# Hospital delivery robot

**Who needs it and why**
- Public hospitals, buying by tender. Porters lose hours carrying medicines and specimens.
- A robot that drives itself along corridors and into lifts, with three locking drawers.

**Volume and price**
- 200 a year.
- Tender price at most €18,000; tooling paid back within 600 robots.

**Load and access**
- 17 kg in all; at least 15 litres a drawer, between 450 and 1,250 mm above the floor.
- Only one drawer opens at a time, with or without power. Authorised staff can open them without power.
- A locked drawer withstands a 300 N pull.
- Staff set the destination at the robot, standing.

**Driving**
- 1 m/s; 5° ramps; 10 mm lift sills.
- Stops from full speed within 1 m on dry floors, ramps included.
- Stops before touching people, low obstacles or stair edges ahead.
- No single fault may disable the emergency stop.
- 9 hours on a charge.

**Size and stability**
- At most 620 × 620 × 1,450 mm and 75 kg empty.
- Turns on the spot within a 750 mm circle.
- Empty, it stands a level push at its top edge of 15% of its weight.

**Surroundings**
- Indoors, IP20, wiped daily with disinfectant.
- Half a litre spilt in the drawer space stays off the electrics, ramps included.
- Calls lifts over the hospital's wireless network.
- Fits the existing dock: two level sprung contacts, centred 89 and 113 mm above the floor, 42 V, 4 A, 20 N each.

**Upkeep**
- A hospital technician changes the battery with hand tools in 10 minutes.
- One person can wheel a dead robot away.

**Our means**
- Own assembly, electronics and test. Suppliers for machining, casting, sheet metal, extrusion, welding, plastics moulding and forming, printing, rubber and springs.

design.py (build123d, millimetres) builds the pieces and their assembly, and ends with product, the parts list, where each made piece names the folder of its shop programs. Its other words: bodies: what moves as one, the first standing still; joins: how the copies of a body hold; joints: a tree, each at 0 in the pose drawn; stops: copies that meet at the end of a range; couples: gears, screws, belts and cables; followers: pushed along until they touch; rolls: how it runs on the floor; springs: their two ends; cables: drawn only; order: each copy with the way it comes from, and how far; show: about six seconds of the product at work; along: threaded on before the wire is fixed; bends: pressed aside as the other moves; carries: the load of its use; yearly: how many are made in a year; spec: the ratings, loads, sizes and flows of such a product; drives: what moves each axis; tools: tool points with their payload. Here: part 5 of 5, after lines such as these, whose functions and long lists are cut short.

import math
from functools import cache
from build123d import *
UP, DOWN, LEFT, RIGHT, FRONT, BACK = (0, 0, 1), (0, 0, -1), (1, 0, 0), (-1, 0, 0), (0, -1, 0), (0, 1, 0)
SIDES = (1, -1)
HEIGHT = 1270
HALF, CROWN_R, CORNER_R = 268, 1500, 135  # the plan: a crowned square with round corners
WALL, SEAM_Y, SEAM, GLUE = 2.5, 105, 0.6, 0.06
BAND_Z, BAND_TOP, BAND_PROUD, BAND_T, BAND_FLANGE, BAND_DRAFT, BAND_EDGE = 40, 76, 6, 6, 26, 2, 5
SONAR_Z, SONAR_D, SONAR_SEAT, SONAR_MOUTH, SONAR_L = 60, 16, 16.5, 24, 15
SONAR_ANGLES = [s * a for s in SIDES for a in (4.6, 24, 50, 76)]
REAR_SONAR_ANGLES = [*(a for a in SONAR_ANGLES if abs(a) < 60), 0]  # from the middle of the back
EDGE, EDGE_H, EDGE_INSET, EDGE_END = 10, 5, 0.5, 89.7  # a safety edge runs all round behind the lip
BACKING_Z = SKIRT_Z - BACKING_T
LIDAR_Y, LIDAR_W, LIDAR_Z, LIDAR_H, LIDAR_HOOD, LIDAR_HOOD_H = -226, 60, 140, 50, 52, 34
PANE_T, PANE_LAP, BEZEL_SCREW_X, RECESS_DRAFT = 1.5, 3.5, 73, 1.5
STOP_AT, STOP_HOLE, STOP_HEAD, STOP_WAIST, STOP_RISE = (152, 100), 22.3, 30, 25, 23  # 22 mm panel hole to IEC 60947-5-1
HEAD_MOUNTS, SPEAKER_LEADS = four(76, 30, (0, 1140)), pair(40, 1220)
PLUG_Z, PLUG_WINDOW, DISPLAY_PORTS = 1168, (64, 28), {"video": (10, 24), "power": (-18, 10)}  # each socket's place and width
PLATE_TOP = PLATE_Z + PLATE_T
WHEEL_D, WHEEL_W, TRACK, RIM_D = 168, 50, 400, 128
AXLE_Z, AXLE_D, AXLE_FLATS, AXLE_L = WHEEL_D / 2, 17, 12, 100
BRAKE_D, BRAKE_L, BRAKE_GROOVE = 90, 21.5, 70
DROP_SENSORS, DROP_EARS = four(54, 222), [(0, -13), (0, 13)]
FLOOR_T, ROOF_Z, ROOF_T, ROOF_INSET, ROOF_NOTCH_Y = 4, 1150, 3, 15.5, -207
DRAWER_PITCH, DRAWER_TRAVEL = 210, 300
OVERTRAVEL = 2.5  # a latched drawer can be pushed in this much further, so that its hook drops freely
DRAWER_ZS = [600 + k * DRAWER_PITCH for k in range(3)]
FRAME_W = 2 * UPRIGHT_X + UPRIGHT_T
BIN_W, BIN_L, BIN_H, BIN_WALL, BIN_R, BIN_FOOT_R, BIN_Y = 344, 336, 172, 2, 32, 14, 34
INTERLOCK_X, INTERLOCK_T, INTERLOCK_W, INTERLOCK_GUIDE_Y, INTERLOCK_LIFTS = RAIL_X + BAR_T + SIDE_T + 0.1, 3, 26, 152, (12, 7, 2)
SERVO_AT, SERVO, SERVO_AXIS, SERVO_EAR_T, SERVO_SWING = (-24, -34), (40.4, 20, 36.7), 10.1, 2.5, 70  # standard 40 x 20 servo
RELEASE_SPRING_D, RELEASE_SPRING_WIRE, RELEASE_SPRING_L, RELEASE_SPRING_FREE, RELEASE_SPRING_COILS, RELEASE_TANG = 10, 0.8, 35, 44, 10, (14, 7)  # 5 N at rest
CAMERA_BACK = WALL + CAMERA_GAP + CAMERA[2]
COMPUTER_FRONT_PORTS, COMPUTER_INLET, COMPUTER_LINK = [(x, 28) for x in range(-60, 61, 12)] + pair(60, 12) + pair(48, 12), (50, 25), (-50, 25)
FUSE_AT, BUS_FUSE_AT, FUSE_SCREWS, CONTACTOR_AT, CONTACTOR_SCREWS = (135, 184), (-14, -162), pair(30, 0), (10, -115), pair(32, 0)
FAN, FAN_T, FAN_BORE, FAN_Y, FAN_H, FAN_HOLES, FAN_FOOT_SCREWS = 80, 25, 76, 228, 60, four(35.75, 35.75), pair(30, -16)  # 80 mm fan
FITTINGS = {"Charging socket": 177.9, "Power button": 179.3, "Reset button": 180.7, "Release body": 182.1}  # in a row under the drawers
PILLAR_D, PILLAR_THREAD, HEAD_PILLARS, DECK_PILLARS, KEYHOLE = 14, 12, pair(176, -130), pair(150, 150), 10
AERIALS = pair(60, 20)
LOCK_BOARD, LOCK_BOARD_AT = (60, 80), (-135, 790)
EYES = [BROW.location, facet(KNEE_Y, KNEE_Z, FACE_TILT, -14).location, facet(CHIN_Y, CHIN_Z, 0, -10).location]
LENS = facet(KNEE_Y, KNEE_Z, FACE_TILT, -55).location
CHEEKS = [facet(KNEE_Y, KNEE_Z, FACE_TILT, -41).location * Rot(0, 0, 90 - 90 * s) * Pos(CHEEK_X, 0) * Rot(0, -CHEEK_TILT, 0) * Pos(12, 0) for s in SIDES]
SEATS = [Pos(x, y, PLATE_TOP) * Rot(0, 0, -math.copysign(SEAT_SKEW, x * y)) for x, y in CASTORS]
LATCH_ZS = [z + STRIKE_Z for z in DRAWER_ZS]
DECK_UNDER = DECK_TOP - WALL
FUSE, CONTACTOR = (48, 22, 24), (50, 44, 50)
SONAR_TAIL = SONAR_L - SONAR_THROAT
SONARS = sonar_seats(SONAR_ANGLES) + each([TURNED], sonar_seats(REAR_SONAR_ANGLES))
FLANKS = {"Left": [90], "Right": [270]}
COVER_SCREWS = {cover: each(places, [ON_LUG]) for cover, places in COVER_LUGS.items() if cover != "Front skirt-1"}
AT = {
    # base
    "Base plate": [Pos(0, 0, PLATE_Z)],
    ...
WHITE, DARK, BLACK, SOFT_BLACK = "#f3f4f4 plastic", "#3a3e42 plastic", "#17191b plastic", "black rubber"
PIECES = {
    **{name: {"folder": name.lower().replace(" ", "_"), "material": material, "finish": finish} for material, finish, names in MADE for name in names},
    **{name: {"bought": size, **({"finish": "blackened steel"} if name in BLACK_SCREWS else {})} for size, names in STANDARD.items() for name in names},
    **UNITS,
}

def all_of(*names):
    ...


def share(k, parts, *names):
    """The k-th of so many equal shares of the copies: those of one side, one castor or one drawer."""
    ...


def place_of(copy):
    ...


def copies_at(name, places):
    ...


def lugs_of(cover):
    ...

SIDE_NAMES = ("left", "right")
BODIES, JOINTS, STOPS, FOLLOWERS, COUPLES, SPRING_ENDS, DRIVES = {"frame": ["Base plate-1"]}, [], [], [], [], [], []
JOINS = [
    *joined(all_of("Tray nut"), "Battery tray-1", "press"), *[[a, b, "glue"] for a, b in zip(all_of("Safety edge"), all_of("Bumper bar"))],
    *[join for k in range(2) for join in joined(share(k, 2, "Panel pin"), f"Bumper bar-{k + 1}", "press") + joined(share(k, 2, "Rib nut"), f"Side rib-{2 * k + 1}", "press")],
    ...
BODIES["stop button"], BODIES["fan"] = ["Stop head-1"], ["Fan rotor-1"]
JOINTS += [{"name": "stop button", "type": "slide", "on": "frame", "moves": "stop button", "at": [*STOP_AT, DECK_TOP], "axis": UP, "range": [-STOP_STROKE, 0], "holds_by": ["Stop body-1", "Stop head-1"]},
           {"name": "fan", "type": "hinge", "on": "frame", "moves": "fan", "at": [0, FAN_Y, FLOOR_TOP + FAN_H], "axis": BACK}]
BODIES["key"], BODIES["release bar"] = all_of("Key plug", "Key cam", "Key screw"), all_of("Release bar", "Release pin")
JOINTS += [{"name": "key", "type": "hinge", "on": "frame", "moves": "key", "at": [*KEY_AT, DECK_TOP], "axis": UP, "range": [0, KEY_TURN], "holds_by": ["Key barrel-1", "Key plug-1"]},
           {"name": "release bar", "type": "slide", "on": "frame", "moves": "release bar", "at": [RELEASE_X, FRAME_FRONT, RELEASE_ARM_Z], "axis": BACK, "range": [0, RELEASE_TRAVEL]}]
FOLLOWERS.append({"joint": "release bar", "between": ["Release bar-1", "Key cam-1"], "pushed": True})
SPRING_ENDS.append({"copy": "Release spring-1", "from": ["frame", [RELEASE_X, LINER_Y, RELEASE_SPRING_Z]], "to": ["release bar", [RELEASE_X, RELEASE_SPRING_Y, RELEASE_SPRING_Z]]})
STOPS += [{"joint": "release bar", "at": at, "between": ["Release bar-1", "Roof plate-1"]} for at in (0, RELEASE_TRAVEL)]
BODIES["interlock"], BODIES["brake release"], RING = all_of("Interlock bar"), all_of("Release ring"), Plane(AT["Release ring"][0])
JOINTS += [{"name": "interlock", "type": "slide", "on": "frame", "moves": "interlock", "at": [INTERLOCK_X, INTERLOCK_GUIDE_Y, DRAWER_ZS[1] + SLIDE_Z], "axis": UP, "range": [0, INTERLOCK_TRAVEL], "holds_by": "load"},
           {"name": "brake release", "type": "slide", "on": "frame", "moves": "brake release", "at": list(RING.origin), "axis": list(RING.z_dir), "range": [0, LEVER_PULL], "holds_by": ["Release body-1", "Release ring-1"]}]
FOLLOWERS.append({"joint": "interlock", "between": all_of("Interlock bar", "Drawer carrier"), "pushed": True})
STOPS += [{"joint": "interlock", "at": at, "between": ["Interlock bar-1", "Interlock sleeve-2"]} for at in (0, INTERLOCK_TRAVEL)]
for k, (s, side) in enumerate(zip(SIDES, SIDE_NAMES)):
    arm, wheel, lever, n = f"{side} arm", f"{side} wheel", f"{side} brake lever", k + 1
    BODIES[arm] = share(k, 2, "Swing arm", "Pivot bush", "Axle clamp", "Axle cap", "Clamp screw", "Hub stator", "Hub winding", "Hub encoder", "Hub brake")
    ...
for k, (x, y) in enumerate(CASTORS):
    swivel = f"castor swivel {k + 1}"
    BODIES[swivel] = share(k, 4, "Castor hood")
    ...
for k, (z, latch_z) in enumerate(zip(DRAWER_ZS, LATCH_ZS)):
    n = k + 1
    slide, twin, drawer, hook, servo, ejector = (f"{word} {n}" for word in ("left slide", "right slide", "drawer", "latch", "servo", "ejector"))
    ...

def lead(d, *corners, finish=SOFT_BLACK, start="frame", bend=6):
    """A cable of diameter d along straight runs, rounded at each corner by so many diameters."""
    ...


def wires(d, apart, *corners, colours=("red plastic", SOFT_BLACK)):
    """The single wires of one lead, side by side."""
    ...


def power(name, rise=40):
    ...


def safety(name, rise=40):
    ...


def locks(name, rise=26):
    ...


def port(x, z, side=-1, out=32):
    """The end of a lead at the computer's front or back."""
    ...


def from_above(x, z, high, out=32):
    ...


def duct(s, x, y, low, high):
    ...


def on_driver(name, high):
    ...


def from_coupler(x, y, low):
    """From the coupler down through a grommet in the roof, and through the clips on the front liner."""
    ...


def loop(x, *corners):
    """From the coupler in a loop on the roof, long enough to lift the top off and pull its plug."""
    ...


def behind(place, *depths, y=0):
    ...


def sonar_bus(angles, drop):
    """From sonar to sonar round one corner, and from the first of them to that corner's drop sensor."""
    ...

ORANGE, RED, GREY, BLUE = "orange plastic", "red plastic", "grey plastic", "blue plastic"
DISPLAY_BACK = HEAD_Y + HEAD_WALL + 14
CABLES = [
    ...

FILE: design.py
    lead(4, *power("locks", 160)[::-1], (LOCK_BOARD_AT[0] - 9, -210, 400), *locks("supply"), finish=RED),
    *wires(1.5, (1.6, 1.6, 0), *power("fan")[::-1], (70, FAN_Y + 12, 280), (FAN / 2, FAN_Y + 12, 280)),
    lead(3, *safety("computer", 30)[::-1], *port(*COMPUTER_LINK, 1), finish=GREY),
    lead(4, *safety("contactor", 70)[::-1], (-50, CONTACTOR_AT[1], 262), (CONTACTOR_AT[0] - CONTACTOR[0] / 2, CONTACTOR_AT[1], 262)),
    lead(2.5, *[(-12, EDGE_INSET + EDGE / 2 - HALF, z) for z in (BACKING_Z, 58)], (-12, -213, 58), (-12, -213, 100), (-134, -142, 163), *duct(-1, 4, -11, 163, 314), *safety("front edge", 74), finish="yellow plastic"),
    lead(2.5, *behind(SONARS[-1], SONAR_TAIL, SONAR_TAIL + 32), (DROP_SENSORS[2][0] - 7, DROP_SENSORS[2][1], SONAR_Z), finish=GREY),
    lead(2.5, *[(-20, HALF - EDGE_INSET - EDGE / 2, z) for z in (BACKING_Z, 58)], (-20, 238, 58), (-50, 226, 71), (-50, 150, 71), (-86, 104, 71), (-86, 40, 163), *duct(-1, -8, 6, 163, 320), *safety("rear edge", 80), finish="yellow plastic"),
    lead(4, *loop(133, (133, -60), (205, -60), (205, 40), (STOP_AT[0], 40), (STOP_AT[0], STOP_AT[1] - 11)), finish="yellow plastic"),
    lead(4, *from_coupler(133, -2, 420), *safety("stop", 180), finish="yellow plastic", bend=4),
    lead(5, (0, LIDAR_Y + LIDAR_W / 2, 165), (0, -165, 165), (-50, -102, 165), *duct(-1, -8, -6, 165, 300), *from_above(-24, 28, 300), finish=BLUE),
    lead(4, *on_driver("computer", 140)[::-1], (-85, -85, 140), *duct(-1, 4, 8, 140, 285), *from_above(-36, 28, 285), finish=GREY),
    lead(4, *locks("computer")[::-1], (LOCK_BOARD_AT[0] + 9, -210, 425), *from_above(-48, 28, 340), finish=GREY),
    *[lead(d, *loop(x, (x, back), (DISPLAY_PORTS[name][0], back), (DISPLAY_PORTS[name][0], DISPLAY_BACK)), finish=colour) for name, d, x, back, colour in (("video", 5, 100, -20, BLUE), ("power", 3, 105, -10, RED))],
    lead(5, *from_coupler(100, 0, 430), *from_above(48, 28, 380), finish=BLUE, bend=3.2),
    lead(3, *from_coupler(105, 0, 410), *power("display", 170), finish=RED),
    *[lead(3, *behind(eye, CAMERA_BACK, CAMERA_BACK + 18), (x + 30, -190, eye.position.Z - 20), *from_above(x, 28, 372), finish=BLUE) for eye, x in zip([*EYES, LENS], (24, 12, -12, 0))],
]
for k, s in enumerate(SIDES):
    (drop_x, drop_y), side, coaxial = DROP_SENSORS[k], SIDE_NAMES[k], 127.5 + 1.5 * s
    CABLES += [
        lead(6, (s * (TRACK / 2 - AXLE_L), 0, AXLE_Z), (s * 77, 0, AXLE_Z), (s * 78, -75, 118), *on_driver(side, 118), start=f"{side} arm"),
        lead(3, *[(s * 150, y, AXLE_Z) for y in (BRAKE_D / 2, 85)], (s * 150, 85, 172), *duct(s, 8, 8, 172, 330), *safety(f"{side} brake", 90), finish=ORANGE, start=f"{side} arm"),
        *sonar_bus([a for a in SONAR_ANGLES if s * a > 0], DROP_SENSORS[k]), *sonar_bus([180 + a for a in REAR_SONAR_ANGLES if s * a < 0], DROP_SENSORS[k + 2]),
        lead(3, *[(drop_x, y, SONAR_Z) for y in (-drop_y - 8, 150)], (s * 92, 110, 66), (s * 92, 40, 170), *duct(s, -3, 12, 170, 274), (s * 48, -72, 274), *port(s * 48, 12), finish=GREY),
        lead(3, (drop_x, drop_y, PLATE_TOP + 16), (drop_x, drop_y, 105), (s * 129, -130, 158), *duct(s, -1, -12, 158, 262), *port(s * 60, 12, out=24), finish=GREY),
        lead(2, *behind(CHEEKS[k], WALL + PANE_T + 6, 22), (s * 96, -195, 385), *from_above(s * 60, 28, 360, 24), finish=GREY),
        *wires(1.3, (2, 0, 0), *behind(AT["Speaker"][k], 5.5, 18), *[(SPEAKER_LEADS[k][0], y, SPEAKER_LEADS[k][1]) for y in (-200, DISPLAY_BACK)]),
        lead(2, *loop(coaxial, (coaxial, 105 + 5 * s), (AERIALS[k][0], 105 + 5 * s), (AERIALS[k][0], 50)), (AERIALS[k][0], 50, DECK_UNDER - 1.5)),
        lead(2, *from_coupler(coaxial, 2, 440 + 3 * s), *from_above(36 + 2 * s, 28, 390)),
    ]
for k, (z, latch_z) in enumerate(zip(DRAWER_ZS, LATCH_ZS)):
    outlet = (AT["Servo case"][k] * Pos(SERVO[0] / 2 - SERVO_AXIS, 0, -22.7)).position
    CABLES += [*wires(1.3, (0, 1.4, 1.4), outlet, outlet + (0, 0, 18), outlet + (-35, 0, 18), *locks(f"servo {k + 1}", 34), colours=(ORANGE, RED, SOFT_BLACK)),
               lead(3, *behind(AT["Shut sensor"][k], 17, 31), *locks(f"sensor {k + 1}", 20), finish=GREY)]

# ---------------------------------------------------------------- order of assembly


def put(copies, way=UP, travel=60):
    return [{"put": copies, "from": list(way), "travel": travel}]


def moved(copies, *path):
    return [{"put": copies, "path": [list(move) for move in path]}]


def along_axes(copies, travel=20, sense=1):
    """Screws, nuts and inserts go in along their own axes; those that point the same way in one step."""
    ways = {}
    for copy in copies:
        ways.setdefault(tuple(round(sense * v, 5) + 0 for v in Plane(place_of(copy)).z_dir), []).append(copy)
    return [step for way, some in ways.items() for step in put(some, way, travel)]


def group(name, first, *steps):
    return [{"group": name, "steps": [{"put": [first]}, *(step for some in steps for step in some)]}]


def cover(name, copy, *steps):
    """A cover with its lugs bonded in."""
    return group(name, copy, *[put([lug], Plane(place_of(lug)).y_dir, 20) for lug in lugs_of(copy)], *steps)


def screwed(cover, lift=None, ahead=0):
    """Screws that have the frame over them come in by the open flanks."""
    screws = copies_at("Cover screw", COVER_SCREWS[cover])
    low = [screw for screw in screws if lift and place_of(screw).position.Z < ROOF_Z and abs(place_of(screw).position.X) > FRAME_W / 2]
    steps = along_axes([screw for screw in screws if screw not in low], 300 if lift else 20)
    return steps + [step for s, screw in zip(SIDES, low) for step in moved([screw], (0, 0, lift), *[(0, -ahead, 0)] * (ahead > 0), (s * 80, 0, 0))]


ORDER = [{"put": ["Base plate-1"]}, *along_axes(all_of("Bumper standoff"), 35, -1)]
for k in range(4):
    ORDER += group(f"castor {k + 1}", f"Castor seat-{k + 1}", put(share(k, 4, "Castor plate", "Castor hood", "Castor wheel", "Castor tyre"), DOWN), along_axes(share(k, 4, "Castor screw")),
                   *[moved(share(2 * k + j, 8, "Castor nut"), (0, 0, -8), Plane(SEATS[k]).y_dir * -80 * s) for j, s in enumerate(SIDES)])
    ORDER += put([f"@castor {k + 1}"], UP, 90)
ORDER += put(all_of("Left support", "Right support")) + along_axes(all_of("Seat screw", "Support screw")) + along_axes(all_of("Seat nut", "Support nut"))
ORDER += put(all_of("Stop collar")) + along_axes(all_of("Spring bolt"), 150) + put(share(0, 2, "Stop rubber"), UP, 130)

for k, (s, side) in enumerate(zip(SIDES, SIDE_NAMES)):
    ORDER += group(f"{side} drive", f"Swing arm-{k + 1}", along_axes(share(k, 2, "Pivot bush")))
    ORDER += put([f"@{side} drive"], UP, 190) + put(share(k, 2, "Pivot pin"), (s, 0, 0), 100)
    ORDER += group(f"{side} cap", f"Spring cap-{k + 1}", put([f"Stop rubber-{k + 3}"], DOWN)) + put(share(k, 2, "Wheel spring"), UP, 100) + put([f"@{side} cap"], UP, 80)
ORDER += put(all_of("Pivot clip"), UP, 30) + along_axes(all_of("Cap lock nut"))
ORDER += put(all_of("Axle cap"))
for k in range(2):  # the motors go in from below, as they do when one is changed
    ORDER += put(share(k, 2, "Hub stator", "Hub winding", "Hub encoder", "Hub brake", "Brake lever", "Hub shell", "Hub magnets", "Hub bearing", "Tyre"), DOWN, 190)
    ORDER += put(share(k, 2, "Axle clamp"), DOWN, 100) + along_axes(share(k, 2, "Clamp screw"), 100)
ORDER += put(all_of("Motor driver", "Drop sensor")) + along_axes(all_of("Driver screw", "Drop sensor screw"))
ORDER += group("tray", "Battery tray-1", along_axes(all_of("Tray nut"))) + put(["@tray"], UP, 140) + along_axes(all_of("Tray screw"))
for end, some, away in (("Front", slice(len(SONAR_ANGLES)), -300), ("Rear", slice(len(SONAR_ANGLES), None), 300)):
    ORDER += group(f"{end.lower()} bumper", f"{end} band-1", along_axes(all_of("Sonar")[some], 30), along_axes(all_of("Sonar nut")[some], 30)) + moved([f"@{end.lower()} bumper"], (0, 0, -3.6), (0, away, 0))
ORDER += along_axes(all_of("Band sleeve")) + along_axes(all_of("Band screw"))
for k, way in enumerate((FRONT, BACK)):
    ORDER += group(f"edge {k + 1}", f"Bumper bar-{k + 1}", along_axes(share(k, 2, "Panel pin"), 20, -1), put([f"Safety edge-{k + 1}"], way, 300)) + put([f"@edge {k + 1}"], UP, 130)
ORDER += along_axes(all_of("Bumper screw"))
for n in (1, 2, 3, 4):
    ORDER += group(f"bracket {n}", f"Cover bracket-{n}", along_axes([f"Cover bracket nut-{n}"]))
ORDER += put(["@bracket 1", "@bracket 2"]) + along_axes(share(0, 2, "Cover bracket screw"))
ORDER += group("contacts", "Contact block-1", along_axes(all_of("Block insert")), put(all_of("Dock contact"), FRONT), along_axes(all_of("Contact screw")))
ORDER += put(["@contacts"]) + along_axes(all_of("Block screw"))
ORDER += put(all_of("Base post")) + along_axes(all_of("Post screw"), 25)
ORDER += group("lidar", "Lidar cradle-1", along_axes(all_of("Cradle nut")), put(["Lidar-1"]), along_axes(all_of("Lidar screw")))
ORDER += group("deck", "Base deck-1", along_axes(all_of("Liner nut", "Deck grommet")), put(["@lidar"], DOWN), along_axes(all_of("Cradle screw"))) + put(["@deck"], UP, 80)
ORDER += cover("front skirt", "Front skirt-1", along_axes(all_of("Skirt nut"))) + put(["@front skirt"], FRONT, 200)
ORDER += along_axes(all_of("Skirt screw")) + put(["Slit liner-1"]) + along_axes(all_of("Liner screw")) + put(all_of("Riser"))

ORDER += group("floor", "Cabinet floor-1", along_axes(all_of("Floor nut", "Floor grommet")), along_axes(all_of("Floor standoff"), 20, -1), put(all_of("Upright")), along_axes(share(0, 2, "Upright screw")))
ORDER += put(["@floor"]) + along_axes(all_of("Riser screw"), 65) + put(["@bracket 3", "@bracket 4"]) + along_axes(share(1, 2, "Cover bracket screw"))
ORDER += put(all_of("Computer", "Main fuse", "Bus fuse", "Contactor", "Power board", "Safety board")) + along_axes(all_of("Unit screw", "Board screw")[:-4])
ORDER += group("fan", "Fan bracket-1", along_axes(all_of("Fan nut")), put(all_of("Fan frame", "Fan rotor"), BACK), along_axes(all_of("Fan screw"), 35))
ORDER += put(["@fan"]) + along_axes(share(1, 2, "Foot screw"))
ORDER += put(all_of("Side liner"), UP, 700) + put(["Drip tray-1"], UP, 700) + put(all_of("Slide rail"), BACK, 400) + along_axes(all_of("Rail screw"), 25)
ORDER += put(all_of("Slide outer", "Slide middle"), BACK, 400) + along_axes(all_of("Slide screw"))
ORDER += group("liner", "Front liner-1", put(all_of("Cable clip"), FRONT), along_axes(all_of("Lock standoff"), 20, -1), put(["Lock board-1"], FRONT), along_axes(all_of("Board screw")[-4:]),
               put(all_of("Shut sensor", "Ejector body", "Ejector pin"), FRONT), along_axes(all_of("Sensor nut", "Ejector nut"), 35))
ORDER += put(["@liner"], FRONT, 8) + put(all_of("Cross rail"), LEFT, 450) + along_axes(all_of("Cross screw"), 30)
ORDER += put(["Face frame-1"], BACK) + along_axes(all_of("Face screw"))
ORDER += put(["Tray bead-1"], UP, 20)  # laid from a cartridge, while the hold is still open above

for k in range(3):
    n = k + 1
    ORDER += group(f"pull {n}", f"Drawer front-{n}", put([f"Pull cup-{n}"], FRONT))
    ORDER += group(f"front {n}", f"Drawer plate-{n}", along_axes(share(k, 3, "Plate nut")), put([f"@pull {n}"], BACK), put([f"Drawer seal-{n}"], FRONT))
    ORDER += group(f"drawer {n}", f"Drawer carrier-{n}", along_axes(share(k, 3, "Carrier nut")), put(share(k, 3, "Slide inner"), DOWN), along_axes(share(k, 3, "Carrier screw")),
                   put([f"Strike bar-{n}"]), along_axes(share(k, 3, "Bar screw")), put([f"Strike-{n}"]), along_axes(share(k, 3, "Strike screw")), put([f"@front {n}"], BACK), along_axes(share(k, 3, "Plate screw")),
                   put([f"Drawer bin-{n}"], UP, 200))
    ORDER += put([f"@drawer {n}"], BACK, 450)
    ORDER += group(f"servo {n}", f"Latch bracket-{n}", along_axes([f"Peg nut-{n}"]), put(share(k, 3, "Servo case", "Servo horn"), LEFT), along_axes(share(k, 3, "Servo screw")), along_axes(share(k, 3, "Servo nut"), 35))
    ORDER += group(f"hook {n}", f"Latch hook-{n}", put(share(k, 3, "Hook spring")))
ORDER += put(["Interlock bar-1"], LEFT) + along_axes(all_of("Interlock sleeve")) + along_axes(all_of("Interlock screw"))
for k in range(4):
    ORDER += group(f"rib {k + 1}", f"Side rib-{k + 1}", along_axes(share(k, 4, "Rib pin"), 20, -1), along_axes([] if k % 2 else share(k // 2, 2, "Rib nut"))) + put([f"@rib {k + 1}"], (SIDES[k // 2], 0, 0))
ORDER += along_axes(all_of("Rib screw"))
ORDER += group("latches", "Latch rail-1", *[put([f"@servo {k + 1}"], LEFT) for k in range(3)], along_axes(all_of("Latch screw")), put(all_of("Hook spacer"), LEFT),
               *[put([f"@hook {k + 1}"], LEFT) for k in range(3)], put(all_of("Hook washer"), LEFT), along_axes(all_of("Hook screw"), 35), along_axes(all_of("Peg screw")))
ORDER += moved(["@latches"], (0, 0, 5), (0, -150, 0)) + along_axes(all_of("Latch rail screw"), 40)  # lowered so that the hooks drop into the strikes
ORDER += group("guard", "Release guard-1", along_axes(all_of("Guard nut"))) + put(["@guard"])
ORDER += group("release", "Release bar-1", along_axes(all_of("Release pin"), 30, -1), moved(["Release spring-1"], (0, RELEASE_TANG[0] + 1, 0), (30, 0, 0))) + put(["@release"], FRONT, 480)
ORDER += group("roof", "Roof plate-1", along_axes(all_of("Roof nut", "Roof grommet")), put(all_of("Button pad", "Head coupler")), along_axes(all_of("Coupler screw")))
ORDER += put(["@roof"]) + along_axes(share(1, 2, "Upright screw") + all_of("Guard screw"))
ORDER += group("cameras", "Camera mast-1", along_axes(all_of("Mast standoff"), 40, -1), along_axes(all_of("Depth camera", "Colour camera"), 40), along_axes(all_of("Camera screw")))
ORDER += put(["@cameras"], FRONT, 120) + along_axes(share(0, 2, "Foot screw"))

ORDER += group("recess", "Sensor bezel-1", put(all_of("Camera pane", "Cheek pane", "Lens pane"), BACK), put(all_of("Range sensor"), BACK))
ORDER += cover("collar", "Front collar-1", put(["@recess"], BACK)) + put(["@collar"], FRONT, 200) + screwed("Front collar-1", 110) + along_axes(all_of("Bezel screw"), 40)
ORDER += cover("front", "Front shell-1") + put(["@front"], FRONT, 200) + screwed("Front shell-1")
ORDER += cover("rear", "Rear surround-1", along_axes(all_of(*FITTINGS, "Release ring"), 65), along_axes(all_of("Socket nut", "Button nut", "Reset nut", "Release nut"), 65))
ORDER += put(["@rear"], BACK, 200) + screwed("Rear surround-1", 40, 130)
for s, hand in zip(SIDES, FLANKS):
    for name in (f"{hand} skirt", f"{hand} panel"):  # each drops over its studs
        ORDER += cover(name.lower(), f"{name}-1") + moved([f"@{name.lower()}"], (0, 0, 10), (s * 80, 0, 0)) + screwed(f"{name}-1")
ORDER += group("screen plate", "Screen plate-1", along_axes(all_of("Screen nut", "Speaker grommet")))
ORDER += group("screen bracket", "Screen bracket-1", along_axes(all_of("Bracket stud"), 20, -1))
ORDER += group("screen", "Screen bezel-1", along_axes(all_of("Bezel insert")), put(["Display-1"], BACK), put(["Screen glass-1"], FRONT), put(["@screen plate"], BACK), along_axes(all_of("Screen screw")),
               put(["@screen bracket"], BACK), along_axes(all_of("Bracket screw")))
ORDER += group("hood", "Screen hood-1", put(all_of("Speaker", "Hood insert"), DOWN))
ORDER += group("top", "Top deck-1", put(all_of("Aerial", "Deck stud"), DOWN), put(all_of("Stop body", "Stop head")), along_axes(["Stop nut-1"], 45),
               put(all_of("Key barrel", "Key plug")), along_axes(["Key nut-1"], 45), put(["Key cam-1"], DOWN), along_axes(["Key screw-1"]), put(["@hood"]), put(["@screen"], DOWN, 130), along_axes(all_of("Head screw")),
               put(all_of("Deck pillar"), DOWN), along_axes(all_of("Pillar sleeve")), along_axes(all_of("Pillar screw")))
ORDER += moved(["@top"], (0, KEYHOLE, 0), (0, 0, 130))
# the last two screws of the top go in through the open top drawer
ORDER += [{**step, "aside": {**{copy: [0, 200, 0] for copy in BODIES["drawer 3"]}, "Interlock bar-1": [0, 0, INTERLOCK_LIFTS[2] + 0.5]}} for step in moved(all_of("Deck screw"), (0, 0, -100), (0, 180, 0), (0, 0, 300))]
ORDER += put(["Battery-1"], BACK, 320) + group("strap", "Battery strap-1", put(["Battery pad-1"], FRONT)) + moved(["@strap"], (0, 10, 0), (0, 0, 10), (0, 80, 0)) + along_axes(all_of("Strap screw"))
ORDER += put(["Service cover-1"], BACK, 200) + along_axes(all_of("Service screw"))  # over the battery, once it is plugged in

# ---------------------------------------------------------------- the product

PAYLOAD = 17
AJAR, OPEN, STAGES = 45, DRAWER_TRAVEL / 2 - OVERTRAVEL, ("left slide", "right slide", "drawer")


def serve(n):
    """One drawer is unlocked, eased through its interlock, drawn out, shut and locked; no two are open together."""
    return [{"move": {f"servo {n}": SERVO_SWING}, "seconds": 0.25}, {"move": {f"{stage} {n}": AJAR for stage in STAGES[:2]}, "seconds": 0.15},
            {"move": {f"{stage} {n}": OPEN for stage in STAGES}, "seconds": 0.5}, {"move": {f"{stage} {n}": 0 for stage in STAGES}, "seconds": 0.45}, {"move": {f"servo {n}": 0}, "seconds": 0.25}]


product = {
    "name": "Hospital delivery robot with three locking drawers",
    "yearly": 200,
    "pieces": PIECES,
    "bodies": BODIES,
    "joins": JOINS,
    "joints": JOINTS,
    "stops": STOPS,
    "followers": FOLLOWERS,
    "couples": COUPLES,
    "bends": [[seal, "Face frame-1"] for seal in all_of("Drawer seal")],
    "springs": SPRING_ENDS,
    "drives": DRIVES,
    "tools": [{"on": f"Drawer bin-{k + 1}", "at": [0, BIN_Y, z], "payload_kg": round(PAYLOAD / 3, 1)} for k, z in enumerate(DRAWER_ZS)],
    "carries": [{"on": all_of("Drawer bin"), "newtons": round(PAYLOAD * 9.81)}],
    "rolls": {"along": FRONT, "wheels": [*([f"{side} wheel", f"Tyre-{k + 1}"] for k, side in enumerate(SIDE_NAMES)), *([f"castor wheel {n}", f"Castor tyre-{n}"] for n in range(1, 9))]},
    "cables": CABLES,
    "order": ORDER,
    "show": [
        {"move": {"roll": 600}, "seconds": 1.4},
        *serve(3), *serve(2), *serve(1),
        {"move": {"roll": 480, **{f"castor swivel {n}": 180 for n in (1, 2, 3, 4)}}, "seconds": 1.4},  # backward it only creeps
    ],
    "spec": {"size": [2 * (HALF + BAND_PROUD), 2 * (HALF + BAND_PROUD), HEIGHT], "grams": 68000, "volts": 36, "watts": 80, "run_hours": 9, "ip": 20,
             "loads": [{"on": f"Strike-{n}", "newtons": 300, "way": BACK} for n in (1, 2, 3)]},
}
